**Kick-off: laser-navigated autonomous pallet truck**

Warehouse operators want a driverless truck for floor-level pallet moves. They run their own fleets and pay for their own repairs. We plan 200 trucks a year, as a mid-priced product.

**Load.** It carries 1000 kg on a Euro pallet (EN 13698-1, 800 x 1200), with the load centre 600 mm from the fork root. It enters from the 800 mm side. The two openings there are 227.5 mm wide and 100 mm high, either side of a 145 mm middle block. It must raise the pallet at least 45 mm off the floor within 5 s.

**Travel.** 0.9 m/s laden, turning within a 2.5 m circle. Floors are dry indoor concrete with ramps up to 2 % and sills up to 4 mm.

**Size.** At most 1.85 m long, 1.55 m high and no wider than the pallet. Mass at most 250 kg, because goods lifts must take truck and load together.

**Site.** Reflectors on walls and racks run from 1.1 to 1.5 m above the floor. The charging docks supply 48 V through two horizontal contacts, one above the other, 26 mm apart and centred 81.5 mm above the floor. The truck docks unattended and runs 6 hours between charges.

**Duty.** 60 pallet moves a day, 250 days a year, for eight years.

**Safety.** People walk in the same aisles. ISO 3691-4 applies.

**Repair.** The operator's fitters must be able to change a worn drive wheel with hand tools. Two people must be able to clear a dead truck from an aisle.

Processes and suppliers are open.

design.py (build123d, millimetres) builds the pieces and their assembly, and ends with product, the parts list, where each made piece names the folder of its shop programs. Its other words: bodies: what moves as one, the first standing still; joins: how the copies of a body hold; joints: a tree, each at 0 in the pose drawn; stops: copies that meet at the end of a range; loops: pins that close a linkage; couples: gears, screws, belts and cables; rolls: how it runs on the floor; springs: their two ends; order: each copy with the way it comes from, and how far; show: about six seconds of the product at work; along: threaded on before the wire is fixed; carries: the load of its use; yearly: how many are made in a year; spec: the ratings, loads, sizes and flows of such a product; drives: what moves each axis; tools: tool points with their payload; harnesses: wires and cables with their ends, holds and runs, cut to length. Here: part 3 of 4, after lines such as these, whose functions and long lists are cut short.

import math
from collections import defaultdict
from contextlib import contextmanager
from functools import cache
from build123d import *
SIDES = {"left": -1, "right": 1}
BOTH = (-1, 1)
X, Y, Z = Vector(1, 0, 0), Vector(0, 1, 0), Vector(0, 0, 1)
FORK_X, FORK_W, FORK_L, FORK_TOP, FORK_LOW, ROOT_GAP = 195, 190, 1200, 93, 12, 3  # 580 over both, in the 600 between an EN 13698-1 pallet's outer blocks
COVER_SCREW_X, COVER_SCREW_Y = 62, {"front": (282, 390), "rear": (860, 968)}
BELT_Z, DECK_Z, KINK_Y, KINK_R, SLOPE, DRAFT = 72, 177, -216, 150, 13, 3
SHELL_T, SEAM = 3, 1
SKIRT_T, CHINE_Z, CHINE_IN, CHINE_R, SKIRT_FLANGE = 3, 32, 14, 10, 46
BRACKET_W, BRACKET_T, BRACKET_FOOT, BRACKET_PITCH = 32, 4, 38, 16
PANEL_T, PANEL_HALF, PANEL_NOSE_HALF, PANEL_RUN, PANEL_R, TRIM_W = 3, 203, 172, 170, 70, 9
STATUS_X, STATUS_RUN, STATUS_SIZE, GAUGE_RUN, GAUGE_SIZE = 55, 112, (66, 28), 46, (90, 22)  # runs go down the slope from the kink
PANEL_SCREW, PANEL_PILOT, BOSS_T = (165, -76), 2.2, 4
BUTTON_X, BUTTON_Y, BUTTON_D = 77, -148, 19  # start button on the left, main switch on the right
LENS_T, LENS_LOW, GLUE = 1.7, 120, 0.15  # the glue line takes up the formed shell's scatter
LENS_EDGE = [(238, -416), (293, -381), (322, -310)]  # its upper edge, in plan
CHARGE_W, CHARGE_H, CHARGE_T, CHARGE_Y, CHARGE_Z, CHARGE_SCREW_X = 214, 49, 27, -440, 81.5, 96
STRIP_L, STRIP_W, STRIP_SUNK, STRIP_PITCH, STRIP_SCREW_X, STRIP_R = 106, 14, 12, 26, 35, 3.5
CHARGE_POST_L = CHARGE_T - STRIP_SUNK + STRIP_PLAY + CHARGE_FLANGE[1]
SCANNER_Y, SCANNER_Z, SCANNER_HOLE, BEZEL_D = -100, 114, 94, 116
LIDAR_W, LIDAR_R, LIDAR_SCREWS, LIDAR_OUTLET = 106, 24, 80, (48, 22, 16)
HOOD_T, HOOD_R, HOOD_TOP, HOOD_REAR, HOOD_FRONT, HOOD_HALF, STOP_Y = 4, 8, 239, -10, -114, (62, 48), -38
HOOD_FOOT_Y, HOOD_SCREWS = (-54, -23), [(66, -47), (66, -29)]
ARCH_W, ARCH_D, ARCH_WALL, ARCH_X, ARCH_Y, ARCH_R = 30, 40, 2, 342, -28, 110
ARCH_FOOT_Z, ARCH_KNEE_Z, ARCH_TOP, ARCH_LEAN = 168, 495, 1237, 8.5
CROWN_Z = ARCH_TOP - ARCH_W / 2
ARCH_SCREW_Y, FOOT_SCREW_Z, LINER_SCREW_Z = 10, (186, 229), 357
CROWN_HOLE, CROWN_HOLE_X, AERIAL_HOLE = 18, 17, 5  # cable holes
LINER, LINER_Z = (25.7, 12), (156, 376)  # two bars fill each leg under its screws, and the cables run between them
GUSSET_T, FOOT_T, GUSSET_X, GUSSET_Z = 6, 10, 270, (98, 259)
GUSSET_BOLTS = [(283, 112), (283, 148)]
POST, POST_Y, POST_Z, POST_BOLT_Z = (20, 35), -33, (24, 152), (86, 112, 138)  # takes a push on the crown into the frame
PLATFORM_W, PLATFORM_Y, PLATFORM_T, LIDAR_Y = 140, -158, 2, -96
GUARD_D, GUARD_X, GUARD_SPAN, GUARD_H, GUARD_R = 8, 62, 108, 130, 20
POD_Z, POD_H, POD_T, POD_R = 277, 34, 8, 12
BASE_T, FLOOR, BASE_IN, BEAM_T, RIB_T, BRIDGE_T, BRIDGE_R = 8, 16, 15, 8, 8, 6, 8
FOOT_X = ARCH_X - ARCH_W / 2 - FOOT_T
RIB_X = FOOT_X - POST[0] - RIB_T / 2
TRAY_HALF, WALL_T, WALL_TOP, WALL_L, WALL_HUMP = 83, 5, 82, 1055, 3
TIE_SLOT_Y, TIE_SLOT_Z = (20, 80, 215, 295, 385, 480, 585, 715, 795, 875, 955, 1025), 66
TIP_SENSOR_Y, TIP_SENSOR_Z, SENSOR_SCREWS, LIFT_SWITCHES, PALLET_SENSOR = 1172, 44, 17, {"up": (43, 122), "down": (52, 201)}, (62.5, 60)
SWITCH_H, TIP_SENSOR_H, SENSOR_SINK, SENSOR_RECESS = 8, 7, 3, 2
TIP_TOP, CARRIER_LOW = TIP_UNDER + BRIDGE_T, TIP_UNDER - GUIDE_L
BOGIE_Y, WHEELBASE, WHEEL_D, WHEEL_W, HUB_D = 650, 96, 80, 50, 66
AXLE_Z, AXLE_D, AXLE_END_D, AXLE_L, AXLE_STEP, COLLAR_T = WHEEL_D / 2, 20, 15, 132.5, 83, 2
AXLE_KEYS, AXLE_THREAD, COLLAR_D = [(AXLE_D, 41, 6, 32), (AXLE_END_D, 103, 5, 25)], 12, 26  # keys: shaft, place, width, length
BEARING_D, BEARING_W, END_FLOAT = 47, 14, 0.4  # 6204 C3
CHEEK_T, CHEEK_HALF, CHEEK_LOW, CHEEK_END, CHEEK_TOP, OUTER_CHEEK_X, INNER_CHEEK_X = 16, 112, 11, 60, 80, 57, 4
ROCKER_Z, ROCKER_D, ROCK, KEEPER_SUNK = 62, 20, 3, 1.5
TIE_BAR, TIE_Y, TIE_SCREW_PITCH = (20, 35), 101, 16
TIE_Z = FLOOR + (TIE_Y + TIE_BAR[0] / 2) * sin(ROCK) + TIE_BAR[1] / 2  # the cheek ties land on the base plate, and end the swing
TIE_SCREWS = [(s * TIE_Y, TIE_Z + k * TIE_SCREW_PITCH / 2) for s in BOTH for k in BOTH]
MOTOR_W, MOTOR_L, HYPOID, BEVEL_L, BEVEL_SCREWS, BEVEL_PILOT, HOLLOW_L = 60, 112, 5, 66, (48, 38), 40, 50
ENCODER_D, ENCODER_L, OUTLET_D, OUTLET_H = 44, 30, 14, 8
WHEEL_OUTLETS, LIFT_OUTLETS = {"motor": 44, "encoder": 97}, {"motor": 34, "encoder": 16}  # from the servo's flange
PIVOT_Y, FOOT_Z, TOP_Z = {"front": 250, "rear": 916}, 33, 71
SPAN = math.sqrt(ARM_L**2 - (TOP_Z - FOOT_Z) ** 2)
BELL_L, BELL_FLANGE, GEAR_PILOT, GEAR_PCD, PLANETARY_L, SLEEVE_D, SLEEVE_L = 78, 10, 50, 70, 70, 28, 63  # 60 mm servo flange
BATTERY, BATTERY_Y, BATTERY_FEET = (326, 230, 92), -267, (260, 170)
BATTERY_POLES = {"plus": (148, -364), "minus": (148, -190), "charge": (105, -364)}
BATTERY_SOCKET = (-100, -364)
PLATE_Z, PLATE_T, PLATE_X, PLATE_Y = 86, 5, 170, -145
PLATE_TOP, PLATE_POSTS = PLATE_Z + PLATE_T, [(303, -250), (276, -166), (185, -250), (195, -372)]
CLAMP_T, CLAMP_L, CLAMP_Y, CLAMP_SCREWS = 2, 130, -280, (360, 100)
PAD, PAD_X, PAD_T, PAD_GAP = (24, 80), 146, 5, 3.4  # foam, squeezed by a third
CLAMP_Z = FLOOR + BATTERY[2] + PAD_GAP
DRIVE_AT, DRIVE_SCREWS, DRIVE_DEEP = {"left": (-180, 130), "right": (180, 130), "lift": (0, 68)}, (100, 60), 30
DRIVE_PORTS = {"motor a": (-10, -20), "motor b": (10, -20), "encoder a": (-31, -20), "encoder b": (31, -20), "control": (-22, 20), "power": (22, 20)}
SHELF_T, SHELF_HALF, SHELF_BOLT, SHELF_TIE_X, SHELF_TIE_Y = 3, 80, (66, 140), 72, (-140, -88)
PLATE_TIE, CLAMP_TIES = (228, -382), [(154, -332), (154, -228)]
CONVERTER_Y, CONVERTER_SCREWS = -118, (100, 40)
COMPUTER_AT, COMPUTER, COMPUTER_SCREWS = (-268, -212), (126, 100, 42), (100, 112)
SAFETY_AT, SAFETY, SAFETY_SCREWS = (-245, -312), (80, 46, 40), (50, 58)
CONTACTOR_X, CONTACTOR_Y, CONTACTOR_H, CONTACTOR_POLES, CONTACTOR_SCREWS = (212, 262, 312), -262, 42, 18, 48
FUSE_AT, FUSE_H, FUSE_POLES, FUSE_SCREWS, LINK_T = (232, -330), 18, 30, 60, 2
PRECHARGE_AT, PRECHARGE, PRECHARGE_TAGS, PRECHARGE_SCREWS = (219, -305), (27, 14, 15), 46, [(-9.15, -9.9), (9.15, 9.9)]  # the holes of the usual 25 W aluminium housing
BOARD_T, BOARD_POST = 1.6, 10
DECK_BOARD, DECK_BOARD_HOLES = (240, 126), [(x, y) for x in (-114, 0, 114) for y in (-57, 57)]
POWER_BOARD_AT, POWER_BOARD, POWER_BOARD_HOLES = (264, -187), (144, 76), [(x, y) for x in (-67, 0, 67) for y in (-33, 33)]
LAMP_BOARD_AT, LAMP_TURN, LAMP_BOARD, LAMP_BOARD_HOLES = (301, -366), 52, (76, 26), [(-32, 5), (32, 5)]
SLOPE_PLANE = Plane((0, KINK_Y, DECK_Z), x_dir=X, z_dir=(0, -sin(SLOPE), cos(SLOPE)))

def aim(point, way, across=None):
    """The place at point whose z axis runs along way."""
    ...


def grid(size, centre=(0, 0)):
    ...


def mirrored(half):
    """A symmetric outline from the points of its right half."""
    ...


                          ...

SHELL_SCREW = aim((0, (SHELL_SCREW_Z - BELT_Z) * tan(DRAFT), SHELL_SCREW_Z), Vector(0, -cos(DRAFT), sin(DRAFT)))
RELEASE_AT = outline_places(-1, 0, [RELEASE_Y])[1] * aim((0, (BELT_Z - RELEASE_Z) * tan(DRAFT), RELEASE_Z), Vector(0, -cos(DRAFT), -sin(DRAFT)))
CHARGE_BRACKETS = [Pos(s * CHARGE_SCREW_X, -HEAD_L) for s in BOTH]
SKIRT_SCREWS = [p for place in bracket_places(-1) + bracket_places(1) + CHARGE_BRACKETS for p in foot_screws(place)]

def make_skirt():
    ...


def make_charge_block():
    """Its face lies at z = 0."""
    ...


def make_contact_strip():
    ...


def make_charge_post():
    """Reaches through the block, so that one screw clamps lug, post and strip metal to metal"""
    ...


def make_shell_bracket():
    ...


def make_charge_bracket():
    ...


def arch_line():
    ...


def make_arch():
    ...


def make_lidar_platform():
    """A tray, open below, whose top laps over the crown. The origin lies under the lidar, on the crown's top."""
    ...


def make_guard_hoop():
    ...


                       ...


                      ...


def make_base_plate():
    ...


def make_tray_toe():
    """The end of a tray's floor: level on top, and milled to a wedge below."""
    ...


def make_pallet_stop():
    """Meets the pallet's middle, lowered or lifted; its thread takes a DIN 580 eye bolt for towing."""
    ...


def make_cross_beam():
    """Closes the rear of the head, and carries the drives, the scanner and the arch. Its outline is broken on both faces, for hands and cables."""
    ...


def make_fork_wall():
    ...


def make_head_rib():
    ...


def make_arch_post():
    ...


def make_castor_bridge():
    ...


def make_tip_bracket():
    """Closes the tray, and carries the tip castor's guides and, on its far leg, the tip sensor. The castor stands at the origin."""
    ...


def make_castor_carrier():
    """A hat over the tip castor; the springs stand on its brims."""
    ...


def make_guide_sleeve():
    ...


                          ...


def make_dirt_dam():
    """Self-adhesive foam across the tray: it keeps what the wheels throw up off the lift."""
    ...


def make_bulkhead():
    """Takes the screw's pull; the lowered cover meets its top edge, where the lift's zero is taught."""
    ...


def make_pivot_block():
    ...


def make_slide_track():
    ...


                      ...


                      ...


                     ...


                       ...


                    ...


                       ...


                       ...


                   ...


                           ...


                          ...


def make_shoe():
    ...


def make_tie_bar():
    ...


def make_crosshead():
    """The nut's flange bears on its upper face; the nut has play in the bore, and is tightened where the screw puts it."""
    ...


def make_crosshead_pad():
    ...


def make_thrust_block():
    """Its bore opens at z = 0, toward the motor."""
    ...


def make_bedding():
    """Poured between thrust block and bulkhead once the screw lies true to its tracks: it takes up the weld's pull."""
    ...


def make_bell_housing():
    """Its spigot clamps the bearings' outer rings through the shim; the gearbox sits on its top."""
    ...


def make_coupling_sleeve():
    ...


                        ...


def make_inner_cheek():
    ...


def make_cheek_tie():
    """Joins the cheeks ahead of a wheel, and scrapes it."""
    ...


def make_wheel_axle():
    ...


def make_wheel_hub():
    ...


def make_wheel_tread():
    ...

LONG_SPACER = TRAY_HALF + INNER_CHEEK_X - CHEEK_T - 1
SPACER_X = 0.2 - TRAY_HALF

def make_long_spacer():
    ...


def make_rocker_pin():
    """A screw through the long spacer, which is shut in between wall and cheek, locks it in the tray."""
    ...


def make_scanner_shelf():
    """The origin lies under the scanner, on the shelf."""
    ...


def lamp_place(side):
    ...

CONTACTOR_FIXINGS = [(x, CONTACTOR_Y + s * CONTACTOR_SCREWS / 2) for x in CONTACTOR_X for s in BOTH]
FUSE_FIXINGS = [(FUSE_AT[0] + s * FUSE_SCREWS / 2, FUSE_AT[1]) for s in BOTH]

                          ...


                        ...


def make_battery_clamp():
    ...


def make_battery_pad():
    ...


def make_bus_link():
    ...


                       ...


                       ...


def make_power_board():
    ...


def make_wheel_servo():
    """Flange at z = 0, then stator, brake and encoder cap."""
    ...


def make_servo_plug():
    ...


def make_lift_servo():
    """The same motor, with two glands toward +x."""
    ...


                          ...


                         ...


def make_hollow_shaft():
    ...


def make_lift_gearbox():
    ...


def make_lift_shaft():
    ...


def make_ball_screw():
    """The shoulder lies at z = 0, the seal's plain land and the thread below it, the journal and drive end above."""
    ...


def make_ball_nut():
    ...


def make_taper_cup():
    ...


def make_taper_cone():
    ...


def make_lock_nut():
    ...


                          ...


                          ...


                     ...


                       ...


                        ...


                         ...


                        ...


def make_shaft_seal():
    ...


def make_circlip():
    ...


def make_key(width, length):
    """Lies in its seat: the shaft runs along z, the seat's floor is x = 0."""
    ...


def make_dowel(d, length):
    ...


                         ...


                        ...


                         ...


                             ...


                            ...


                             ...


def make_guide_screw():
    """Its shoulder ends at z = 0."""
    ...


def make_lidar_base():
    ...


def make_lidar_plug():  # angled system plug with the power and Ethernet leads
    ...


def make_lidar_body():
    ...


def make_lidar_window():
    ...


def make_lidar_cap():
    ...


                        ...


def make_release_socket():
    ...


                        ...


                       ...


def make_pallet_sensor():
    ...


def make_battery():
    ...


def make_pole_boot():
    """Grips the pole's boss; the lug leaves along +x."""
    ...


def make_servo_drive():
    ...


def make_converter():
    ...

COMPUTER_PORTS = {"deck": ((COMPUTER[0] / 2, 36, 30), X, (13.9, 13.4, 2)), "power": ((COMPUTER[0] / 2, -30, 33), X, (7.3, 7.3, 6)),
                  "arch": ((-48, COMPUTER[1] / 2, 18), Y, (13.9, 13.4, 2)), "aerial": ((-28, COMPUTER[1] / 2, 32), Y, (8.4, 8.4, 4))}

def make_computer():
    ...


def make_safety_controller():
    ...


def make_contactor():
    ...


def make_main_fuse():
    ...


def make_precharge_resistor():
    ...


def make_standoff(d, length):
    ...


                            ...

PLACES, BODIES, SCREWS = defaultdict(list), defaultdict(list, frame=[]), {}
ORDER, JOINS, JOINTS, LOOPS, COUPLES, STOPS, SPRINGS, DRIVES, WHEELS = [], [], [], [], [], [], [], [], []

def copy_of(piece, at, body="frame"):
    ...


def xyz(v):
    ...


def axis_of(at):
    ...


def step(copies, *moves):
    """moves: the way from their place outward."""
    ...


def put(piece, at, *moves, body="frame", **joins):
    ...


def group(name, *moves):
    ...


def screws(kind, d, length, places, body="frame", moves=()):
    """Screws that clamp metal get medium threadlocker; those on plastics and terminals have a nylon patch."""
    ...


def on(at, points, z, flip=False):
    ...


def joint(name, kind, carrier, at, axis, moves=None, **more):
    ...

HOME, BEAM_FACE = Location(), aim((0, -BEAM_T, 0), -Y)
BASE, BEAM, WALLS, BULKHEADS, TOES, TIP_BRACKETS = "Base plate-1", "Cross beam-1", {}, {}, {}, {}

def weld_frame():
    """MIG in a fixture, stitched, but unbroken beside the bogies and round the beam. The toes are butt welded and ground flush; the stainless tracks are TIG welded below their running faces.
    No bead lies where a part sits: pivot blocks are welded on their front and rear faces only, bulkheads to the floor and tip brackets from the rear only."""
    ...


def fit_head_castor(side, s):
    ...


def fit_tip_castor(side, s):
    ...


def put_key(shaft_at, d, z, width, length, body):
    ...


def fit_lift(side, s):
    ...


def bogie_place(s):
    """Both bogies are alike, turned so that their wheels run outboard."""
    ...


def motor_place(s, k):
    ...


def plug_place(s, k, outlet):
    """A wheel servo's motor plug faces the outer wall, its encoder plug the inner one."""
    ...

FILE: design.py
def fit_bogie(side, s):
    at, rocker, out = bogie_place(s), f"{side} rocker", X * s
    outer_at, inner_at = at * aim((OUTER_CHEEK_X, 0, 0), -X, -Y), at * aim((INNER_CHEEK_X, 0, 0), X)
    wheels = {k: f"{side} {'front' if k * s < 0 else 'rear'} wheel" for k in BOTH}
    axle_at = {k: at * aim((OUTER_CHEEK_X + BEARING_W, k * WHEELBASE / 2, AXLE_Z), -X) for k in BOTH}

    def fit_cheek(piece, place, *moves):
        with group(f"{side} {piece.lower()}", *moves):
            name = put(piece, place, body=rocker)
            put("Rocker bush", place * Pos(0, ROCKER_Z, 0.5 - CHEEK_T), axis_of(place) * 20, body=rocker, press=[name])

    def press_bearing(k, axle, seat, move):
        race, ring = copy_of("Bearing outer ring", axle_at[k] * Pos(0, 0, seat), rocker), copy_of("Bearing inner ring", axle_at[k] * Pos(0, 0, seat), wheels[k])
        step([race, ring], move)
        JOINS.append([ring, axle, "press"])

    with group(f"{side} bogie", Z * 13, Y * -25, Z * 100):  # from above, its rear motor tucked under the rail's tail
        fit_cheek("Inner cheek", inner_at)
        for k in BOTH:
            name = put("Cheek tie", at * aim(((OUTER_CHEEK_X + INNER_CHEEK_X) / 2, k * TIE_Y, TIE_Z), X), out * 20, body=rocker)
            STOPS.append({"joint": rocker, "at": -k * s * ROCK, "between": [name, BASE]})
        screws("Cap", 8, 20, on(inner_at, TIE_SCREWS, 8.5 - CHEEK_T, flip=True), rocker)
        for k, wheel in wheels.items():
            gear_at = at * aim((INNER_CHEEK_X - CHEEK_T, k * WHEELBASE / 2, AXLE_Z), -X, -Y)
            unit = [copy_of("Front gearbox" if k < 0 else "Rear gearbox", gear_at, rocker),
                    copy_of("Hollow shaft", axle_at[k] * Pos(0, 0, AXLE_STEP), wheel), copy_of("Wheel servo", motor_place(s, k), rocker)]
            step(unit + [copy_of("Servo plug", plug_place(s, k, outlet), rocker) for outlet in WHEEL_OUTLETS], out * -70)
            screws("Cap", 5, 60, on(gear_at, grid(BEVEL_SCREWS), MOTOR_W - 10), rocker)
            # 1.27 N m x 20 x 0.87 up to 3000 rpm (0.63 m/s), then 400 W up to 5000 rpm (13 N m at 1.05 m/s). A laden turn on the spot takes 19 N m at a friction of 0.8.
            DRIVES.append({"joint": wheel, "by": unit[:2], "rated": 22, "peak": 40, "speed": 1500, "brake": True})
        for k, wheel in wheels.items():
            hub_at, end_at = axle_at[k] * Pos(0, 0, BEARING_W + COLLAR_T), axle_at[k] * Pos(0, 0, AXLE_STEP + HOLLOW_L)
            with group(f"{wheel} set", out * 80):  # built on the bench, each bearing pressed by its inner ring; a worn wheel is changed as this set
                axle = put("Wheel axle", axle_at[k], body=wheel)
                press_bearing(k, axle, 0, out * 20)
                put_key(axle_at[k], *AXLE_KEYS[0], wheel)
                with group(wheel, out * -130):  # the tread is cast in place
                    WHEELS.append([wheel, put("Wheel tread", hub_at, out * -60, body=wheel, overmould=[put("Wheel hub", hub_at, body=wheel)])])
                press_bearing(k, axle, AXLE_STEP - CHEEK_T, out * -80)
                put_key(axle_at[k], *AXLE_KEYS[1], wheel)
            put("Axle washer", end_at, out * -20, body=wheel)
            screws("Button", 6, 12, [end_at * Pos(0, 0, 3)], wheel)
        fit_cheek("Outer cheek", outer_at, out * 30)
        screws("Cap", 8, 20, on(outer_at, TIE_SCREWS, 8.5 - CHEEK_T, flip=True), rocker)
    spacer_at = at * aim((SPACER_X, 0, ROCKER_Z), X)
    put("Long spacer", spacer_at, Z * 50)
    put("Rocker pin", at * aim((0, 0, ROCKER_Z), X), out * 180)
    screws("Button", 5, 12, [spacer_at * aim((0, SLEEVE_D / 2 - KEEPER_SUNK, LONG_SPACER / 2), Y)])
    joint(rocker, "hinge", "frame", (s * FORK_X, BOGIE_Y, ROCKER_Z), X, range=[-ROCK, ROCK], holds_by="load")  # it swings freely, and the floor under its two wheels sets it
    for k, wheel in wheels.items():
        joint(wheel, "hinge", rocker, (axle_at[k] * Pos(0, 0, BEARING_W + COLLAR_T + WHEEL_W / 2)).position, X)


def fit_unit(piece, at, fixings, *moves):
    put(piece, at, *(moves or [axis_of(at) * 60]))
    screws("Button", 4, 8, on(at, fixings, 3))


def fit_board(piece, at, fixings):
    step([copy_of("Board standoff", place) for place in on(at, fixings, 0)], Z * 20)
    put(piece, at * Pos(0, 0, BOARD_POST), Z * 50)
    screws("Button", 3, 6, on(at, fixings, BOARD_POST + BOARD_T))


def fit_lidar(at):
    step([copy_of(piece, at) for piece in ("Lidar base", "Lidar body", "Lidar window", "Lidar cap")], Y * -150)
    put("Lidar plug", at, Z * -40)


CHARGE_AT, CLAMP_AT = aim((0, CHARGE_Y, CHARGE_Z), -Y), Pos(0, CLAMP_Y)
POLE_Z, PLUS_WAY = FLOOR + BATTERY[2] + 4, Vector(2, 1, 0)


def fit_head():
    put("Skirt", HOME, Y * -450)
    for piece, places in (("Shell bracket", bracket_places(-1) + bracket_places(1)), ("Charge bracket", CHARGE_BRACKETS)):
        step([copy_of(piece, at) for at in places], Z * 80)
    screws("Button", 5, 14, on(HOME, SKIRT_SCREWS, FLOOR + SKIRT_T + BRACKET_T))
    put("Release socket", RELEASE_AT, axis_of(RELEASE_AT) * 20)
    put("Release socket nut", RELEASE_AT * Pos(0, 0, -SKIRT_T - 3), axis_of(RELEASE_AT) * -15)
    with group("charge contacts", Y * -45):
        put("Charge block", CHARGE_AT)
        step([copy_of("Contact strip", CHARGE_AT * Pos(0, k * STRIP_PITCH / 2, -STRIP_SUNK)) for k in BOTH], Y * -20)
        posts = on(CHARGE_AT, grid((2 * STRIP_SCREW_X, STRIP_PITCH)), -STRIP_SUNK - CHARGE_POST_L)
        step([copy_of("Charge post", at) for at in posts], Y * 25)
        screws("Cap", 5, 25, [at * Rot(180, 0, 0) for at in posts])
    screws("Cap", 4, 25, on(CHARGE_AT, grid((2 * CHARGE_SCREW_X, STRIP_PITCH)), -6))
    step([copy_of("Pallet sensor", at) for at in on(BEAM_FACE, mirrored([PALLET_SENSOR])[::-1], 0)], Y * -20)
    for s in BOTH:
        at = aim((s * FORK_X, TIP_SENSOR_Y, TIP_SENSOR_Z), Y)
        put("Tip sensor", at, Y * 20)
        screws("Cap", 3, 10, on(at, [(0, k * SENSOR_SCREWS / 2) for k in BOTH], TIP_SENSOR_H - SENSOR_SINK))
    for at in DRIVE_AT.values():
        fit_unit("Servo drive", BEAM_FACE * Pos(*at), grid(DRIVE_SCREWS), Z * 160)
    fit_unit("Converter", Pos(0, CONVERTER_Y, FLOOR), grid(CONVERTER_SCREWS))
    step([copy_of("Plate standoff", at) for at in on(HOME, mirrored(PLATE_POSTS), FLOOR)], Z * 90)
    deck = Pos(0, 0, PLATE_TOP)
    step([copy_of("Control plate", deck), copy_of("Power plate", deck)], Z * 60)
    screws("Countersunk", 5, 12, on(deck, mirrored(PLATE_POSTS), 0))
    put("Battery", Pos(0, BATTERY_Y, FLOOR), Z * 120)
    with group("battery clamp", Z * 50):
        clamp = put("Battery clamp", CLAMP_AT)
        for at in on(CLAMP_AT, DECK_BOARD_HOLES, CLAMP_Z):
            put("Clinch standoff", at, Z * -15, press=[clamp])
        for s in BOTH:
            put("Battery pad", CLAMP_AT * Pos(s * PAD_X, 0, CLAMP_Z - PAD_T), Z * -30, glue=[clamp])
    screws("Button", 5, 8, on(CLAMP_AT, grid(CLAMP_SCREWS), PLATE_TOP + CLAMP_T))
    put("Deck board", CLAMP_AT * Pos(0, 0, CLAMP_Z + 8), Z * 40)
    screws("Button", 3, 6, on(CLAMP_AT, DECK_BOARD_HOLES, CLAMP_Z + 8 + BOARD_T))
    fit_unit("Computer", deck * Pos(*COMPUTER_AT), grid(COMPUTER_SCREWS))
    fit_unit("Safety controller", deck * Pos(*SAFETY_AT), grid(SAFETY_SCREWS))
    step([copy_of("Contactor", deck * Pos(x, CONTACTOR_Y)) for x in CONTACTOR_X] + [copy_of("Main fuse", deck * Pos(*FUSE_AT))], Z * 50)
    screws("Button", 4, 8, on(deck, CONTACTOR_FIXINGS + FUSE_FIXINGS, 3))
    put("Precharge resistor", deck * Pos(*PRECHARGE_AT), Z * 50)
    screws("Button", 3, 6, on(deck * Pos(*PRECHARGE_AT), PRECHARGE_SCREWS, 2))
    step([copy_of("Bus link", deck * Pos((a + b) / 2, CONTACTOR_Y, CONTACTOR_H)) for a, b in zip(CONTACTOR_X, CONTACTOR_X[1:])], Z * 20)
    poles = [(x + k * CONTACTOR_POLES / 2, CONTACTOR_Y) for x in CONTACTOR_X for k in BOTH]
    # The pole screws are only started here, and tightened once their ring lugs lie under them
    screws("Button", 5, 8, on(deck, poles[1:-1], CONTACTOR_H + LINK_T) + on(deck, poles[::5], CONTACTOR_H) + on(HOME, BATTERY_POLES.values(), POLE_Z)
           + on(deck, [(FUSE_AT[0] + k * FUSE_POLES / 2, FUSE_AT[1]) for k in BOTH], FUSE_H))
    put("Pole boot", aim((*BATTERY_POLES["plus"], POLE_Z - 4), Z, PLUS_WAY), Z * 20, clamp=["Battery-1"])
    fit_board("Power board", deck * Pos(*POWER_BOARD_AT), POWER_BOARD_HOLES)
    for s in BOTH:
        fit_board("Lamp board", deck * lamp_place(s), LAMP_BOARD_HOLES)
    at = Pos(0, SCANNER_Y, SCANNER_Z)
    with group("deck scanner", Z * 100):
        put("Scanner shelf", at)
        fit_lidar(at * Rot(0, 0, 90))
        screws("Button", 5, 12, on(at, grid((LIDAR_SCREWS, LIDAR_SCREWS)), -SHELF_T, flip=True))
    screws("Button", 6, 10, on(BEAM_FACE, mirrored([SHELF_BOLT]), SHELF_T))
    step([copy_of("Hood standoff", place) for place in on(HOME, mirrored(HOOD_SCREWS), SCANNER_Z)], Z * 70)


LIDAR_AT = Pos(0, LIDAR_Y, ARCH_TOP + PLATFORM_T)


def fit_arch():
    with group("arch", Z * 150):
        arch = put("Arch", Pos(0, ARCH_Y))
        platform = put("Lidar platform", Pos(0, LIDAR_Y, ARCH_TOP), Z * 50, weld=[arch])  # TIG, as is the guard
        hoops = [put("Guard hoop", LIDAR_AT * Pos(k * GUARD_X, 0) * Rot(0, 0, 90), Z * 20, weld=[platform]) for k in BOTH]
        for k in BOTH:
            put("Guard bar", LIDAR_AT * aim((0, k * (GUARD_SPAN / 2 - GUARD_R - 2), GUARD_H), X), Z * 20, weld=hoops)
        for s in BOTH:
            step([copy_of("Leg liner", Pos(s * ARCH_X, ARCH_Y + j * ARCH_SCREW_Y, LINER_Z[0])) for j in BOTH], Z * -230)
            for k in BOTH:
                screws("Button", 4, 8, [aim((s * ARCH_X + k * ARCH_W / 2, ARCH_Y + j * ARCH_SCREW_Y, LINER_SCREW_Z), X * k) for j in BOTH])
            with group(f"arch foot {s + 2}", X * -s * 20):
                plate = put("Foot plate", Pos(s * (FOOT_X + FOOT_T / 2), ARCH_Y))
                put("Foot gusset", aim((0, -BEAM_T - GUSSET_T / 2, 0), Y * -s, X * s), X * -s * 20, weld=[plate])  # above the post only
            screws("Button", 6, 40, [aim((s * (ARCH_X + ARCH_W / 2), ARCH_Y + j * ARCH_SCREW_Y, z), X * s) for j in BOTH for z in FOOT_SCREW_Z])
        pod = Vector(ARCH_W / 2 - ARCH_X, ARCH_Y, POD_Z)
        put("Aerial", Pos(pod), X * 15, glue=[arch])
        put("Aerial pod", Pos(pod), X * 30)
        screws("Button", 3, 12, [aim(pod + (POD_T - 2, k * ARCH_SCREW_Y, 0), X) for k in BOTH])
        step([copy_of("Grommet", aim((s * CROWN_HOLE_X, ARCH_Y - ARCH_D / 2 - ARCH_WALL, CROWN_Z), Y)) for s in BOTH], Y * -15, Z * -40)
        fit_lidar(LIDAR_AT)
        screws("Button", 5, 10, on(LIDAR_AT, grid((LIDAR_SCREWS, LIDAR_SCREWS)), -PLATFORM_T, flip=True))
    for s in BOTH:
        screws("Button", 8, 25, [aim((s * (FOOT_X + FOOT_T), POST_Y, z), X * s) for z in POST_BOLT_Z])
    screws("Cap", 8, 14, on(BEAM_FACE, mirrored(GUSSET_BOLTS), GUSSET_T), moves=(Y * -60, Z * 100))


def fit_covers():
    slope = SLOPE_PLANE.location
    for side, s in SIDES.items():
        at, body = Pos(s * FORK_X, 0), f"{side} cover"
        for wall, k in (("inner", -s), ("outer", s)):
            for y in PIVOT_Y.values():
                put("Slot cover", at * aim((k * (TRAY_HALF + WALL_T), y + SPAN / 2, FOOT_Z), X * k), X * k * 10, glue=[WALLS[side, wall]])
        with group(f"{side} fork cover", Z * 180):
            put("Fork nose", at, Y * 170, body=body, weld=[put("Fork cover", at, body=body)])  # MIG, ground flush
        screws("Countersunk", 6, 16, on(at, [(k * COVER_SCREW_X, y) for k in BOTH for pair in COVER_SCREW_Y.values() for y in pair], FORK_TOP), body)
    for side, s in SIDES.items():
        with group(f"{side} shell", X * s * 2.8, Y * -55, X * s * 400):
            lens_at = Pos(s * LENS_EDGE[1][0], LENS_EDGE[1][1], LENS_LOW) * Rot(0, 0, s * 45)
            shell = put(f"{side.title()} shell", HOME)
            put(f"{side.title()} lens", lens_at, Vector(s * 40, -40, 50), glue=[shell])
            put("Screw boss", slope * Pos(s * PANEL_SCREW[0], PANEL_SCREW[1], -SHELL_T - BOSS_T), axis_of(slope) * -15, glue=[shell])
        for at in bracket_places(s):
            screws("Button", 4, 8, [at * SHELL_SCREW])
    with group("deck", Z * 70):
        panel = put("Deck panel", HOME)
        put("Deck trim", slope, axis_of(slope) * 10, glue=[panel])
        put("Gauge window", slope * Pos(0, -GAUGE_RUN), axis_of(slope) * 10, glue=[panel])
        for k in BOTH:
            put("Status window", slope * Pos(k * STATUS_X, -STATUS_RUN), axis_of(slope) * 10, glue=[panel])
        put("Scanner bezel", Pos(0, SCANNER_Y, DECK_Z + PANEL_T), Z * 10, glue=[panel])
        for piece, k in (("Start button", -1), ("Main switch", 1)):
            put(piece, Pos(k * BUTTON_X, BUTTON_Y, DECK_Z + PANEL_T), Z * 25)
            put(f"{piece} nut", Pos(k * BUTTON_X, BUTTON_Y, DECK_Z - 3), Z * -20)
    screws("Tapping", 2.9, 9.5, on(slope, mirrored([PANEL_SCREW]), PANEL_T))
    with group("hood", Z * 70):
        put("Scanner hood", HOME)
        at = Pos(0, STOP_Y, HOOD_TOP)
        step([copy_of("Stop button body", at), copy_of("Stop button head", at)], Z * 30)
        put("Stop button nut", at * Pos(0, 0, -HOOD_T - 5), Z * -25)
    screws("Button", 5, 12, on(HOME, mirrored(HOOD_SCREWS), DECK_Z + PANEL_T + HOOD_T))


weld_frame()
for side, s in SIDES.items():
    fit_lift(side, s)
    fit_bogie(side, s)
    fit_head_castor(side, s)
    fit_tip_castor(side, s)
fit_head()
fit_arch()
fit_covers()


# ---------------------------------------------------------------- wiring

# Pin order of the plugs
CAN = ["+24V", "GND", "CANH", "CANL"]
DRIVE_PINS = {drive: [*CAN, "STO1", "STO2", "BRAKE24", None if drive == "lift" else "FREE"] for drive in DRIVE_AT}
FIELDS = ["FAST", "SLOW", "CREEP"]
SAFETY_PINS = ["SIG24", "GND", "TEST1", "STOP1", "TEST2", "STOP2", "OSSD1", "OSSD2", "START", "COIL1", "COIL2", "STO1", "STO2", "SAFE",
               "MIRROR", *FIELDS, "TIP_L", "TIP_R", "CANH", "CANL", "BRAKE24", "+24V"]
STOP_PINS, START_PINS, SCANNER_PINS = SAFETY_PINS[2:6], ["SIG24", "START"], ["SIG24", "GND", "OSSD1", "OSSD2", *FIELDS]
BATTERY_PINS, MAIN_PINS, RELEASE_PINS = ["MAIN", *CAN[1:]], ["MAIN", "GND"], ["SERVICE24", "GND"]
LINK_PINS = ["+24V", "+24V", None, "COIL1", "COIL2", "GND", "GND", "MIRROR", "COIL3", "SENSE"]
COIL_PINS, CONVERTER_PINS = ["COIL2", "GND", "COIL1", "GND", "+24V", "COIL3", "+24V", "BETWEEN", "BETWEEN", "MIRROR"], ["AUX48", "GND", "+24V", "GND"]
SENSORS = ("TIP", "DOWN", "UP", "PALLET")


def sensor_pins(side):
    return [net for sensor in SENSORS for net in ("SIG24", "GND", f"{sensor}_{side[0].upper()}")]


# Supply rails
#   BAT48    battery, 48 V, through the 50 A main fuse, on silicone wire: AWG8 (68 A), and AWG10 (51 A) to the converter's fuse and the charge strips, which a contactor keeps dead until docked.
#   BUS48    48 V, 40 A, behind two 80 A contactors in series. F1 to F3 (25 A) feed the left, lift and right drive by XT60 (30 A) and silicone AWG12 (38 A).
#            Each drive holds its input to 20 A, which is 400 W from both its motors: peak torque is for starting, up to 0.3 m/s. The truck does not lift while it travels.
#            The contactor on the battery's side closes first, and charges the drives' capacitors through the 22 ohm resistor across the other, which closes 0.5 s later; if the bus stays low, the first drops again.
#   AUX48    the converter's feed, through a diode each from the battery (F4, 5 A) and from the dock (F6, 5 A): the dock wakes a truck whose battery is flat.
#   +24V     converter, limited to 5 A, 3.8 A used: computer, the drives' logic, BRAKE24, charge contactor, and the top lidar behind a 1 A fuse.
#   BRAKE24  24 V, 1.8 A, through the safety controller's two relays in series: the only supply of the six spring brakes.
#   FREE     24 V from a service pack in the release socket, behind a 2 A fuse: it lifts the four wheel brakes, so that a dead truck can be pushed or towed.
#   SIG24    24 V behind a 2 A fuse on the deck board, for the thin wires: safety controller with both main coils, deck scanner, sensors, lamps, start button.
#   +5V      regulator on the deck board, 0.5 A.
# Each of the six servos has a screened motor cable, and a screened cable of pairs for encoder and brake, to a channel of its drive: wheels to the drive on their side, both lifts to the middle one.
# The stop button's two contacts, the deck scanner's two outputs and both tip sensors go to the safety controller. It has the drives ramp down, and after 0.9 s, or at once if they don't,
# drops both contactors, the torque-off inputs and BRAKE24; it resets only if the contactors' mirror contacts have closed.
# The ramp is held to 15 N m a wheel, and so are the brakes (0.65 N m at the motor): 1.2 m/s2, at which the pallet stays put.
# From the two encoders of each side (CANopen Safety) it knows speed and direction, picks the scanner's fast, slow or creep field, and trips above 0.3 m/s when docking or running forks first.
# The eight sensors go to inputs of the deck board, the lidars by Ethernet to the computer. CAN joins computer, deck board, safety controller, drives and battery, is terminated in the first two, and has a surge clamp at each of its six plugs on the deck board.
# The main switch holds the battery's own contactor in: switched off, its poles are dead. The start button resets the safety controller. Drives and converter shed their heat into the frame; there is no fan.
HARNESSES, FRAME_DONE = [], "Cap screw M8x14-4"
COLOURS = {"+24V": "red", "SIG24": "red", "GND": "black", "CANH": "yellow", "CANL": "green"}
OTHER_COLOURS = ("white", "blue", "orange", "violet", "grey", "brown", "pink")
SERVO_CABLES = {  # kind, diameter, plug, cores; the screens end on the motor plug's fourth pin and on 0V
    "motor": ("3x1.5 screened robot cable", 7.6, "Mega-Fit 2x2", [("U", "brown", 12), ("V", "black", 12), ("W", "grey", 12)]),
    "encoder": ("3x2x0.14 screened robot cable", 4.4, "Micro-Fit 2x3", [("+5V", "brown", 0.1), ("0V", "white", 0.1), ("DATA+", "green", 0.02), ("DATA-", "yellow", 0.02), ("BRAKE+", "pink", 0.3), ("BRAKE-", "grey", 0.3)]),
}
CUT = {
    "Battery to fuse": [57], "Fuse to contactor": [60], "Drive bus": [115, 165], "Converter feed": [145, 175], "Charge plus": [170, 190], "Charge minus": [145],
    "Left drive power": [405, 150], "Lift drive power": [260, 115], "Right drive power": [175], "Converter": [195, 75], "Board link": [85, 95], "Coils": [105, 60, 50], "Precharge in": [58], "Precharge out": [56],
    "Left drive control": [255], "Right drive control": [230], "Lift drive control": [180, 120], "Safety": [110], "Computer": [110], "Battery data": [60],
    "Stop": [175, 190], "Start button": [140], "Main switch": [145], "Brake release": [85, 285], "Left lamp": [60, 160], "Right lamp": [60, 160],
    "Top lidar data": [1465], "Top lidar power": [1505], "Deck scanner data": [200], "Deck scanner": [225], "Aerial": [285], "Left front motor": [170, 260],
    "Left rear motor": [160, 270], "Left front encoder": [158, 205], "Left rear encoder": [165, 240], "Left lift motor": [205], "Left lift encoder": [180],
    "Left sensors": [41, 49, 120, 100, 135, 38, 135, 76, 200], "Right front motor": [170, 260], "Right rear motor": [160, 270], "Right front encoder": [158, 205],
    "Right rear encoder": [165, 240], "Right lift motor": [205], "Right lift encoder": [180], "Right sensors": [41, 49, 120, 100, 135, 38, 135, 76, 200],
}


def deck(ref, **more): return {"board": "Deck board-1", "ref": ref, "keyed": "label and reach", **more}
def power(ref, **more): return {"board": "Power board-1", "ref": ref, "keyed": "label and reach", **more}
def end(copy, by, at, out, row=None, **more): return {"on": copy, "by": by, "at": xyz(at), "out": xyz(Vector(out).normalized()), **({"row": xyz(row)} if row else {}), **more}
def ring(copy, at, out, axis=Z): return end(copy, "ring M5", at, out, axis)
def tie(copy, at, along): return {"tie": copy, "at": xyz(at), "along": xyz(along)}


def drive_port(drive, port, by):
    (x, z), (dx, dz) = DRIVE_AT[drive], DRIVE_PORTS[port]
    return end(f"Servo drive-{list(DRIVE_AT).index(drive) + 1}", by, (x + dx, -BEAM_T - DRIVE_DEEP, z + dz), -Y, X, keyed="label and reach")


def computer_port(port, by, **more):
    at, out, _ = COMPUTER_PORTS[port]
    return end("Computer-1", by, Vector(at) + (*COMPUTER_AT, PLATE_TOP), out, Z.cross(out), **more)


def pole(k, side, out):
    linked = 0 <= k + side < len(CONTACTOR_X)
    return ring(f"Contactor-{k + 1}", (CONTACTOR_X[k] + side * CONTACTOR_POLES / 2, CONTACTOR_Y, PLATE_TOP + CONTACTOR_H + LINK_T * linked), out)


def battery_pole(name, out): return ring("Battery-1", (*BATTERY_POLES[name], POLE_Z), out)
def fuse_pole(side, out): return ring("Main fuse-1", (FUSE_AT[0] + side * FUSE_POLES / 2, FUSE_AT[1], PLATE_TOP + FUSE_H), out)
def precharge_tag(side): return end("Precharge resistor-1", "solder", (PRECHARGE_AT[0] + side * (PRECHARGE_TAGS / 2 - 1), PRECHARGE_AT[1], PLATE_TOP + PRECHARGE[2] / 2 + 1), Z)
def strip_pole(side): return ring(f"Charge post-{4 if side > 0 else 1}", (side * STRIP_SCREW_X, CHARGE_Y + STRIP_SUNK + CHARGE_POST_L, CHARGE_Z + side * STRIP_PITCH / 2), X, Y)


def pin_to_pin(nets, size, amps, loads=None):
    """amps: on the supply pair. loads: other nets that carry more than a signal."""
    loads = {**dict.fromkeys([*nets[:2], "+24V", "GND"], amps), **(loads or {})}
    return [[net, f"a.{n}", f"b.{n}", f"{size} {COLOURS.get(net, OTHER_COLOURS[n % 7])}", loads.get(net, 0.1)] for n, net in enumerate(nets, 1) if net]


def harness(name, ends, *runs, holds=None, cover=None, after=FRAME_DONE, **content):
    """runs: ends, holds and points in turn. From tie to tie it lies straight; other free lengths come from the cutting list."""
    lengths, holds, laid = iter(CUT.get(name, ())), holds or {}, []

    def length(a, b):
        return round(math.dist(holds[a]["at"], holds[b]["at"]), 1) if a in holds and b in holds else next(lengths, 0)

    for run in runs:
        via = [item for a, b in zip(run, run[1:]) for item in ([a, length(a, b)] if isinstance(a, str) else [xyz(a)])] + [run[-1]]
        laid.append({"via": via, "cover": cover} if cover else via)
    HARNESSES.append({"name": name, "after": after, "ends": ends, "holds": holds, "runs": laid, **content})


def lead(name, a, b, way, **more):
    harness(name, {"a": a, "b": b}, ["a", *way, "b"], **more)


def heavy(net, a, b, gauge, amps):
    return [net, a, b, f"AWG{gauge} silicone {'black' if net in ('GND', 'CHARGE-') else 'red'}", amps]


def wire_power():
    lead("Battery to fuse", battery_pole("plus", (2, 1, 0)), fuse_pole(-1, (-2, -1, 0)), [], wires=[heavy("CELLS+", "a.1", "b.1", 8, 42)])
    lead("Fuse to contactor", fuse_pole(1, (1, 3, 0)), pole(1, 1, (-1, -3, 0)), [], wires=[heavy("BAT48", "a.1", "b.1", 8, 42)])
    lead("Precharge in", pole(0, 1, (1, -2, 0)), precharge_tag(1), [], wires=[heavy("LINK48", "a.1", "b.1", 16, 2.5)])
    lead("Precharge out", pole(0, -1, (-1, -7, 0)), precharge_tag(-1), [], wires=[heavy("BUS48", "a.1", "b.1", 16, 2.5)])
    harness("Drive bus", {"a": power("J1"), "plus": pole(0, -1, (1, 2, 0)), "minus": battery_pole("minus", (1, 1, 0))},
            ["a", (244, -196, 140), "plus"], ["a", (244, -162, 138), (200, -146, 128), "minus"], wires=[heavy("BUS48", "a.2", "plus.1", 8, 40), heavy("GND", "a.1", "minus.1", 8, 42)])
    harness("Converter feed", {"a": power("J2"), "cells": pole(2, -1, (-1, 2, 0)), "dock": pole(2, 1, (-1, 3, 0))},
            ["a", (240, -194, 152), (265, -212, 156), "cells"], ["a", (246, -178, 156), (284, -194, 154), "dock"], wires=[heavy("BAT48", "a.2", "cells.1", 10, 2), heavy("CHARGE+", "a.1", "dock.1", 10, 2)])
    lead("Charge plus", pole(2, 1, (-1, -4, 0)), strip_pole(1), [(305, -310, 120), (274, -350, 98), "t", (175, -398, 96), (90, -401, 95)],
         holds={"t": tie("Power plate-1", (PLATE_TIE[0], PLATE_TIE[1] - 8, PLATE_TOP + 2.5), -X)}, wires=[heavy("CHARGE+", "a.1", "b.1", 10, 20)])
    lead("Charge minus", {**battery_pole("charge", (-3, -2, 0)), "after": FRAME_DONE}, strip_pole(-1), [(60, -390, 110), (25, -394, 86), (0, -403, 71)], after="@charge contacts",
         wires=[heavy("CHARGE-", "a.1", "b.1", 10, 20)])
    ways = {"left": [(256, -150, 158), (150, -135, 150), (60, -165, 126), (-55, -165, 124), "t", (-130, -105, 140), (-156, -70, 150)],
            "lift": [(274, -140, 132), (170, -130, 118), (96, -120, 113), "t", (80, -62, 102), (55, -72, 90), (28, -68, 88)], "right": [(292, -145, 148), (215, -85, 152)]}
    ties = {"left": tie("Scanner shelf-1", (-SHELF_TIE_X, SHELF_TIE_Y[0] - 7, SCANNER_Z + 3.5), -X), "lift": tie("Scanner shelf-1", (SHELF_HALF + 3.5, SHELF_TIE_Y[1], SCANNER_Z), Y)}
    for k, (drive, way) in enumerate(ways.items()):
        lead(f"{drive.title()} drive power", power(f"J{k + 3}"), drive_port(drive, "power", "XT60"), way, holds={"t": ties[drive]} if drive in ties else None, cover="twisted",
             wires=[heavy("GND", "a.1", "b.1", 12, 20), heavy(f"DRIVE{k + 1}", "a.2", "b.2", 12, 20)])
    lead("Converter", power("J6"), end("Converter-1", "Mini-Fit 2x2", (44, CONVERTER_Y, FLOOR + 13), X, Y), [(196, -164, 142), (168, -143, 115), (150, -141, 42), "t", (80, -122, 27)],
         holds={"t": {"by": "tape", "on": BASE, "at": [118, -138, FLOOR + 3.6], "along": xyz(-X)}}, cover="braid", wires=pin_to_pin(CONVERTER_PINS, "AWG18", 3.8))
    lead("Board link", power("J7"), deck("J1"), [(205, -216, 134), "t", (128, -240, 140), (112, -260, 154)],
         holds={"t": tie("Battery clamp-1", (*CLAMP_TIES[1], CLAMP_Z + CLAMP_T + 3.6), -X)}, cover="braid", wires=pin_to_pin(LINK_PINS, "AWG20", 1.7))
    harness("Coils", {"a": power("J8"), **{f"k{k}": end(f"Contactor-{k + 1}", "lead", (x, CONTACTOR_Y + 19, PLATE_TOP + 22), Y, X) for k, x in enumerate(CONTACTOR_X)}},
            ["a", (275, -212, 128), (230, -228, 114), "k0"], ["a", (274, -219, 121), "k1"], ["a", (302, -218, 123), "k2"],
            wires=[[net, f"a.{n + 1}", f"k{n % 6 // 2}.{n % 2 + 1 + n // 6 * 2}", f"AWG22 {('red', 'black')[n % 2]}", 0.13] for n, net in enumerate(COIL_PINS)])

def wire_controls():
    for drive, ref, way in (("left", "J5", [(-85, -212, 160), (-170, -130, 160), (-200, -72, 152)]), ("right", "J7", [(80, -210, 160), (135, -125, 162), (156, -72, 152)]),
                            ("lift", "J6", [(-50, -210, 152), (-88, -160, 132), (-85, -118, 117), "t", (-80, -62, 102), (-55, -72, 90), (-28, -66, 88)])):
        holds = {"t": tie("Scanner shelf-1", (-SHELF_HALF - 3, SHELF_TIE_Y[1], SCANNER_Z), Y)} if "t" in way else None
        lead(f"{drive.title()} drive control", deck(ref), drive_port(drive, "control", "Micro-Fit 2x4"), way, holds=holds, cover="twisted",
             wires=pin_to_pin(DRIVE_PINS[drive], "AWG22", 0.7, {"+24V": 0.1, "BRAKE24": 0.6, "FREE": 0.6}))
    lead("Safety", deck("J2"), end("Safety controller-1", "Micro-Fit 2x12", (SAFETY_AT[0] + SAFETY[0] / 2, SAFETY_AT[1], PLATE_TOP + 33), X, Y), [(-120, -292, 146), (-165, -308, 128)],
         wires=pin_to_pin(SAFETY_PINS, "AWG22", 0.4, {"+24V": 1.8, "BRAKE24": 1.8}))
    lead("Computer", deck("J3"), computer_port("power", "Micro-Fit 2x2"), [(-122, -256, 150), (-170, -244, 127)], cover="twisted", wires=pin_to_pin(CAN, "AWG22", 0.7))
    lead("Battery data", deck("J4"), end("Battery-1", "Micro-Fit 2x2", (*BATTERY_SOCKET, FLOOR + BATTERY[2]), Z, X), [(-98, -335, 139), (-100, -356, 131)],
         cover="twisted", wires=pin_to_pin(BATTERY_PINS, "AWG24", 0.1))
    lead("Stop", deck("J8"), end("Stop button body-1", "JST XH 4", (0, STOP_Y, HOOD_TOP - 22), -Z, X), [(30, -205, 148), (62, -160, 132), "t", (56, -48, 128), (25, -26, 130), (0, -34, 158), (0, STOP_Y, DECK_Z)],
         holds={"t": tie("Scanner shelf-1", (SHELF_TIE_X + 5, SHELF_TIE_Y[1], SCANNER_Z + 3), Y)}, cover="sleeve", wires=pin_to_pin(STOP_PINS, "AWG24", 0.1))
    for name, ref, s, pins, way in (("Start button", "J9", -1, START_PINS, [(-20, -210, 146), (-35, -178, 132), (-68, -160, 138)]), ("Main switch", "J16", 1, MAIN_PINS, [(8, -212, 150), (30, -178, 150), (66, -160, 144)])):
        lead(name, deck(ref), end(f"{name}-1", "JST PH 2", (s * BUTTON_X, BUTTON_Y, DECK_Z + PANEL_T - 18), -Z, X, keyed="label and reach"), way, cover="twisted", wires=pin_to_pin(pins, "AWG24", 0.1))
    lead("Brake release", end("Release socket-1", "lead", (RELEASE_AT * Pos(0, 0, -12)).position, -axis_of(RELEASE_AT)), deck("J17"), [(-315, -100, 72), "t", (-210, -140, 98), (-180, -165, 104), (-168, -215, 128), (-128, -240, 148)],
         holds={"t": {"by": "glue", "on": "Head rib-1", "at": [-RIB_X, -128, 75.5], "along": [0.8, -0.6, 0]}}, cover="twisted", wires=pin_to_pin(RELEASE_PINS, "AWG22", 1.2))
    for n, (side, s) in enumerate(SIDES.items()):
        lead(f"{side.title()} lamp", deck(f"J{14 + n}"), {"board": f"Lamp board-{n + 1}", "ref": "J1"}, [(s * 122, -324, 138), "t", (s * 200, -352, 124), (s * 280, -360, 124)],
             holds={"t": tie("Battery clamp-1", (s * CLAMP_TIES[0][0], CLAMP_TIES[0][1], CLAMP_Z + CLAMP_T + 1.8), X * s)}, cover="twisted",
             wires=[["SIG24>+24V", "a.1", "b.1", "AWG24 red", 0.02], [f"LAMP_{side[0].upper()}>LAMP", "a.2", "b.2", "AWG24 blue", 0.02]])


def down_the_arch(s):
    shoulder = arch_line()[2][0]
    inside = [(60, CROWN_Z), (shoulder - 95, CROWN_Z), (shoulder - 23, CROWN_Z - 27), (shoulder + 14, CROWN_Z - 94), (ARCH_X, ARCH_KNEE_Z), (ARCH_X + 3, LINER_Z[1]), (ARCH_X, POD_Z - 50), (ARCH_X - 3, LINER_Z[0])]
    return [(s * CROWN_HOLE_X, ARCH_Y - ARCH_D / 2, CROWN_Z), *[(s * x, ARCH_Y, z) for x, z in inside], (s * 338, -40, 118), (s * 330, -85, 106)]


def wire_lidars():
    ethernet = [{"kind": "Cat5e two-pair Ethernet cable", "d": 4.2, "from": "a", "to": "b"}]
    top = {s: end("Lidar plug-2", "lead", (s * 6, LIDAR_Y + LIDAR_OUTLET[1] / 2, ARCH_TOP - 9), Y, X) for s in BOTH}
    low = {s: end("Lidar plug-1", "lead", (s * LIDAR_OUTLET[1] / 2, SCANNER_Y - 16, SCANNER_Z - 10), X * s, Y) for s in BOTH}
    lead("Top lidar data", top[-1], computer_port("arch", "RJ45", fitted_in_place=True), down_the_arch(-1), cables=ethernet)
    lead("Top lidar power", top[1], power("J9", fitted_in_place=True), [*down_the_arch(1), (320, -145, 134)],
         cables=[{"kind": "2x0.25 cable", "d": 3.8, "from": "a", "to": "b", "cores": [["LIDAR24", "1", "1", "brown", 0.4], ["GND", "2", "2", "blue", 0.4]]}])
    lead("Deck scanner data", low[-1], computer_port("deck", "RJ45"), [(-85, -128, 100), (-125, -150, 116), (-160, -173, 121)], cables=ethernet)
    lead("Deck scanner", low[1], deck("J10"), [(68, -120, 102), (90, -142, 112), (72, -182, 136), (50, -212, 152)],
         cables=[{"kind": "8x0.14 cable", "d": 4.9, "from": "a", "to": "b", "cores": [[net, str(n), str(n), COLOURS.get(net, OTHER_COLOURS[n - 1]), 0.4 if n < 3 else 0.02] for n, net in enumerate(SCANNER_PINS, 1)]}])
    lead("Aerial", computer_port("aerial", "SMA", fitted_in_place=True), end("Aerial-1", "lead", (ARCH_W / 2 - ARCH_X - ARCH_WALL - 0.5, ARCH_Y, POD_Z), -X),
         [(-320, -90, 122), (-334, -52, 126), (-335, -31, 146), (-334, ARCH_Y, 170), (-342, ARCH_Y, POD_Z - 16)], cables=[{"kind": "RG178 coax", "d": 1.8, "from": "a", "to": "b"}])


def wire_fork(n, side, s):
    def at(out, y, z):
        return (s * (FORK_X + out), y, z)

    def wall_ties(wall, out, z, slots):
        return {f"t{y}": tie(WALLS[side, wall], at(out, y, z), -Y) for y in reversed(slots)}

    def servo_cable(servo, outlet, a, drive, channel, way, holds=None):
        name, (kind, d, plug, cores) = f"{side.title()} {servo} {outlet}", SERVO_CABLES[outlet]
        lead(name, a, drive_port(drive, f"{outlet} {channel}", plug), way, holds=holds,
             cables=[{"kind": kind, "d": d, "from": "a", "to": "b", "cores": [[f"{name} {net}", str(pin), str(pin), colour, amps] for pin, (net, colour, amps) in enumerate(cores, 1)]}])

    def servo_plug(k, outlet):
        """The motor's lead leaves straight, the encoder's from the side of its plug, upward and toward the head."""
        place, copy = plug_place(s, k, outlet), f"Servo plug-{4 * n + k - 2 + (outlet == 'encoder')}"
        if outlet == "motor":
            return end(copy, "lead", (place * Pos(0, 0, OUTLET_H)).position, axis_of(place))
        way = Vector(-0.1 * s, -0.6, 0.8)
        return end(copy, "lead", (place * Pos(0, 0, OUTLET_H / 2)).position + way * OUTLET_D / 2, way)

    # Motor cables run along the outer wall, encoder and sensor cables along the inner one
    inboard, outboard = "ab"[::s]
    front, rear = wall_ties("outer", 78.9, 69.5, TIE_SLOT_Y[:5]), wall_ties("outer", 78.9, 78.7, TIE_SLOT_Y[:8])
    servo_cable("front", "motor", servo_plug(-s, "motor"), side, inboard, [at(56, 480, 54), *front, at(76, -55, 72), at(30, -112, 92), at(-20, -85, 108)], front)
    servo_cable("rear", "motor", servo_plug(s, "motor"), side, outboard, [at(62, 797, 66), *rear, at(82, -55, 84), at(44, -108, 102), at(-2, -80, 110)], rear)
    front, rear = wall_ties("inner", -80.4, 73, TIE_SLOT_Y[:4]), wall_ties("inner", -80.4, 78.6, TIE_SLOT_Y[:8])
    servo_cable("front", "encoder", servo_plug(-s, "encoder"), side, inboard, [at(-77, 412, 69), at(-80, 370, 73), *front, at(-82, -60, 76), at(-70, -100, 96)], front)
    servo_cable("rear", "encoder", servo_plug(s, "encoder"), side, outboard, [at(-77, 825, 74), *rear, at(-72, -60, 86), at(-30, -100, 88), at(12, -84, 100)], rear)
    for outlet, way in (("motor", [(s * 80, -132, 50), (s * 26, -110, 49)]), ("encoder", [(s * 80, -114, 50), (s * 40, -96, 49)])):
        gland = PLACES["Lift servo"][n - 1] * Pos(MOTOR_W / 2 + OUTLET_H, 0, LIFT_OUTLETS[outlet])
        servo_cable("lift", outlet, end(f"Lift servo-{n}", "lead", gland.position, X * -s), "lift", outboard, way)
    ends = {"a": deck(f"J{11 + n}", fitted_in_place=True), "TIP": end(f"Tip sensor-{n}", "lead", at(0, TIP_SENSOR_Y + TIP_SENSOR_H / 2, TIP_SENSOR_Z + 13), Z),
            "PALLET": end(f"Pallet sensor-{n}", "lead", (s * PALLET_SENSOR[0], -BEAM_T - 24, PALLET_SENSOR[1]), -Y),
            **{name.upper(): end(f"Lift switch-{2 * n - 1 + k}", "lead", at(-x, y - 13, FLOOR + 3), -Y) for k, (name, (x, y)) in enumerate(LIFT_SWITCHES.items())}}
    ties, nets = wall_ties("inner", -80.9, 83.2, TIE_SLOT_Y), sensor_pins(side)
    dabs = {name: {"by": "glue", "on": BASE, "at": at(-LIFT_SWITCHES[name.rstrip("12")][0], y, FLOOR + 2.2), "along": xyz(-Y)} for name, y in (("up", 12), ("down1", 150), ("down2", 12))}
    for name, out, y, along in (("tip", -2, 1152, (-0.3 * s, -1, 0)), ("nose", -62, 1068, (-0.6 * s, -0.8, 0))):
        dabs[name] = {"by": "glue", "on": TIP_BRACKETS[side], "at": at(out, y, TIP_TOP + 2.2), "along": xyz(Vector(along).normalized())}
    harness(f"{side.title()} sensors", ends, ["TIP", at(0, 1172, 77), "tip", "nose", at(-77, 1045, 83), *ties, at(-81, -30, 83), "y"], ["UP", "up", at(-70, -35, 35), "y"],
            ["DOWN", "down1", "down2", at(-80, -32, 38), "y"], ["PALLET", (s * 80, -60, 62), "y"], ["y", (s * 108, -140, 132), (s * 100, -208, 164), "a"],
            holds={**ties, **dabs, "y": {"at": [s * 100, -84, 80], "along": [0, -0.8, 0.6]}},
            cables=[{"kind": "3x0.14 cable", "d": 3.5, "from": sensor, "to": "a", "cores": [[nets[3 * k + j], str(j + 1), str(3 * k + j + 1), colour, 0.03] for j, colour in enumerate(("brown", "blue", "black"))]}
                    for k, sensor in enumerate(SENSORS)])


wire_power()
wire_controls()
wire_lidars()
for n, (side, s) in enumerate(SIDES.items(), 1):
    wire_fork(n, side, s)


def placed(piece, shape):
    return [at * shape for at in PLACES[piece]]


if __name__ == "__main__":
    assembly = Compound(children=[
        *placed("Base plate", make_base_plate()),  # Base plate
        *placed("Tray toe", make_tray_toe()),  # Tray toe
        *placed("Slide track", make_slide_track()),  # Slide track
        *placed("Pivot block", make_pivot_block()),  # Pivot block
        *placed("Cross beam", make_cross_beam()),  # Cross beam
        *placed("Pallet stop", make_pallet_stop()),  # Pallet stop
        *placed("Fork wall", make_fork_wall()),  # Fork wall
        *placed("Bulkhead", make_bulkhead()),  # Bulkhead
        *placed("Tip bracket", make_tip_bracket()),  # Tip bracket
        *placed("Castor bridge", make_castor_bridge()),  # Castor bridge
        *placed("Head rib", make_head_rib()),  # Head rib
        *placed("Arch post", make_arch_post()),  # Arch post
        *placed("Lift switch", make_lift_switch()),  # Lift switch
        *placed("Inner arm", make_inner_arm()),  # Inner arm
        *placed("Arm bush", make_arm_bush()),  # Arm bush
        *placed("Centre pin", make_centre_pin()),  # Centre pin
        *placed("Roller pin", make_roller_pin()),  # Roller pin
        *placed("Thrust washer", make_thrust_washer()),  # Thrust washer
        *placed("Outer arm", make_outer_arm()),  # Outer arm
        *placed("Slide bush", make_slide_bush()),  # Slide bush
        *placed("Top pin", make_top_pin()),  # Top pin
        *placed("Front rail", make_front_rail()),  # Front rail
        *placed("Roller", make_roller()),  # Roller
        *placed("Circlip", make_circlip()),  # Circlip
        *placed("Foot pin", make_foot_pin()),  # Foot pin
        *placed("Rear rail", make_rear_rail()),  # Rear rail
        *placed("Ball screw", make_ball_screw()),  # Ball screw
        *placed("Ball nut", make_ball_nut()),  # Ball nut
        *placed("Crosshead", make_crosshead()),  # Crosshead
        *placed("Crosshead pad", make_crosshead_pad()),  # Crosshead pad
        *placed("Thrust block", make_thrust_block()),  # Thrust block
        *placed("Shaft seal", make_shaft_seal()),  # Shaft seal
        *placed("Taper bearing cup", make_taper_cup()),  # Taper bearing cup
        *placed("Taper bearing cone", make_taper_cone()),  # Taper bearing cone
        *placed("Bearing spacer", make_bearing_spacer()),  # Bearing spacer
        *placed("Lock nut", make_lock_nut()),  # Lock nut
        *placed("Bearing shim", make_bearing_shim()),  # Bearing shim
        *placed("Dowel 16x30", make_dowel(16, 30)),  # Dowel 16x30
        *placed("Tie bar", make_tie_bar()),  # Tie bar
        *placed("Shoe", make_shoe()),  # Shoe
        *placed("Slide axle", make_slide_axle()),  # Slide axle
        *placed("Dirt dam", make_dirt_dam()),  # Dirt dam
        *placed("Lift gearbox", make_lift_gearbox()),  # Lift gearbox
        *placed("Lift shaft", make_lift_shaft()),  # Lift shaft
        *placed("Lift servo", make_lift_servo()),  # Lift servo
        *placed("Coupling sleeve", make_coupling_sleeve()),  # Coupling sleeve
        *placed("Bell housing", make_bell_housing()),  # Bell housing
        *placed("Bedding", make_bedding()),  # Bedding
        *placed("Outer cheek", make_outer_cheek()),  # Outer cheek
        *placed("Rocker bush", make_rocker_bush()),  # Rocker bush
        *placed("Bearing outer ring", make_bearing_outer()),  # Bearing outer ring
        *placed("Bearing inner ring", make_bearing_inner()),  # Bearing inner ring
        *placed("Cheek tie", make_cheek_tie()),  # Cheek tie
        *placed("Wheel axle", make_wheel_axle()),  # Wheel axle
        *placed("Key 6x32", make_key(6, 32)),  # Key 6x32
        *placed("Wheel hub", make_wheel_hub()),  # Wheel hub
        *placed("Wheel tread", make_wheel_tread()),  # Wheel tread
        *placed("Inner cheek", make_inner_cheek()),  # Inner cheek
        *placed("Key 5x25", make_key(5, 25)),  # Key 5x25
        *placed("Front gearbox", make_front_gearbox()),  # Front gearbox
        *placed("Hollow shaft", make_hollow_shaft()),  # Hollow shaft
        *placed("Wheel servo", make_wheel_servo()),  # Wheel servo
        *placed("Servo plug", make_servo_plug()),  # Servo plug
        *placed("Axle washer", make_axle_washer()),  # Axle washer
        *placed("Rear gearbox", make_rear_gearbox()),  # Rear gearbox
        *placed("Long spacer", make_long_spacer()),  # Long spacer
        *placed("Rocker pin", make_rocker_pin()),  # Rocker pin
        *placed("Castor plate", make_castor_plate()),  # Castor plate
        *placed("Castor fork", make_castor_fork()),  # Castor fork
        *placed("Castor wheel", make_castor_wheel()),  # Castor wheel
        *placed("Castor carrier", make_castor_carrier()),  # Castor carrier
        *placed("Guide sleeve", make_guide_sleeve()),  # Guide sleeve
        *placed("Tip castor plate", make_tip_castor_plate()),  # Tip castor plate
        *placed("Tip castor fork", make_tip_castor_fork()),  # Tip castor fork
        *placed("Tip castor wheel", make_tip_castor_wheel()),  # Tip castor wheel
        *placed("Castor spring", make_castor_spring()),  # Castor spring
        *placed("Guide screw", make_guide_screw()),  # Guide screw
        *placed("Skirt", make_skirt()),  # Skirt
        *placed("Shell bracket", make_shell_bracket()),  # Shell bracket
        *placed("Charge bracket", make_charge_bracket()),  # Charge bracket
        *placed("Release socket", make_release_socket()),  # Release socket
        *placed("Release socket nut", make_release_nut()),  # Release socket nut
        *placed("Charge block", make_charge_block()),  # Charge block
        *placed("Contact strip", make_contact_strip()),  # Contact strip
        *placed("Charge post", make_charge_post()),  # Charge post
        *placed("Pallet sensor", make_pallet_sensor()),  # Pallet sensor
        *placed("Tip sensor", make_tip_sensor()),  # Tip sensor
        *placed("Servo drive", make_servo_drive()),  # Servo drive
        *placed("Converter", make_converter()),  # Converter
        *placed("Plate standoff", make_standoff(5, PLATE_Z - FLOOR)),  # Plate standoff
        *placed("Control plate", make_control_plate()),  # Control plate
        *placed("Power plate", make_power_plate()),  # Power plate
        *placed("Battery", make_battery()),  # Battery
        *placed("Battery clamp", make_battery_clamp()),  # Battery clamp
        *placed("Clinch standoff", make_clinch_standoff()),  # Clinch standoff
        *placed("Battery pad", make_battery_pad()),  # Battery pad
        *placed("Deck board", make_deck_board()),  # Deck board
        *placed("Computer", make_computer()),  # Computer
        *placed("Safety controller", make_safety_controller()),  # Safety controller
        *placed("Contactor", make_contactor()),  # Contactor
        *placed("Main fuse", make_main_fuse()),  # Main fuse
        *placed("Precharge resistor", make_precharge_resistor()),  # Precharge resistor
        *placed("Bus link", make_bus_link()),  # Bus link
        *placed("Pole boot", make_pole_boot()),  # Pole boot
        *placed("Board standoff", make_standoff(3, BOARD_POST)),  # Board standoff
        *placed("Power board", make_power_board()),  # Power board
        *placed("Lamp board", make_lamp_board()),  # Lamp board
        *placed("Scanner shelf", make_scanner_shelf()),  # Scanner shelf
        *placed("Lidar base", make_lidar_base()),  # Lidar base
        *placed("Lidar body", make_lidar_body()),  # Lidar body
        *placed("Lidar window", make_lidar_window()),  # Lidar window
        *placed("Lidar cap", make_lidar_cap()),  # Lidar cap
        *placed("Lidar plug", make_lidar_plug()),  # Lidar plug
        *placed("Hood standoff", make_standoff(5, DECK_Z + PANEL_T - SCANNER_Z)),  # Hood standoff
        *placed("Arch", make_arch()),  # Arch
        *placed("Lidar platform", make_lidar_platform()),  # Lidar platform
        *placed("Guard hoop", make_guard_hoop()),  # Guard hoop
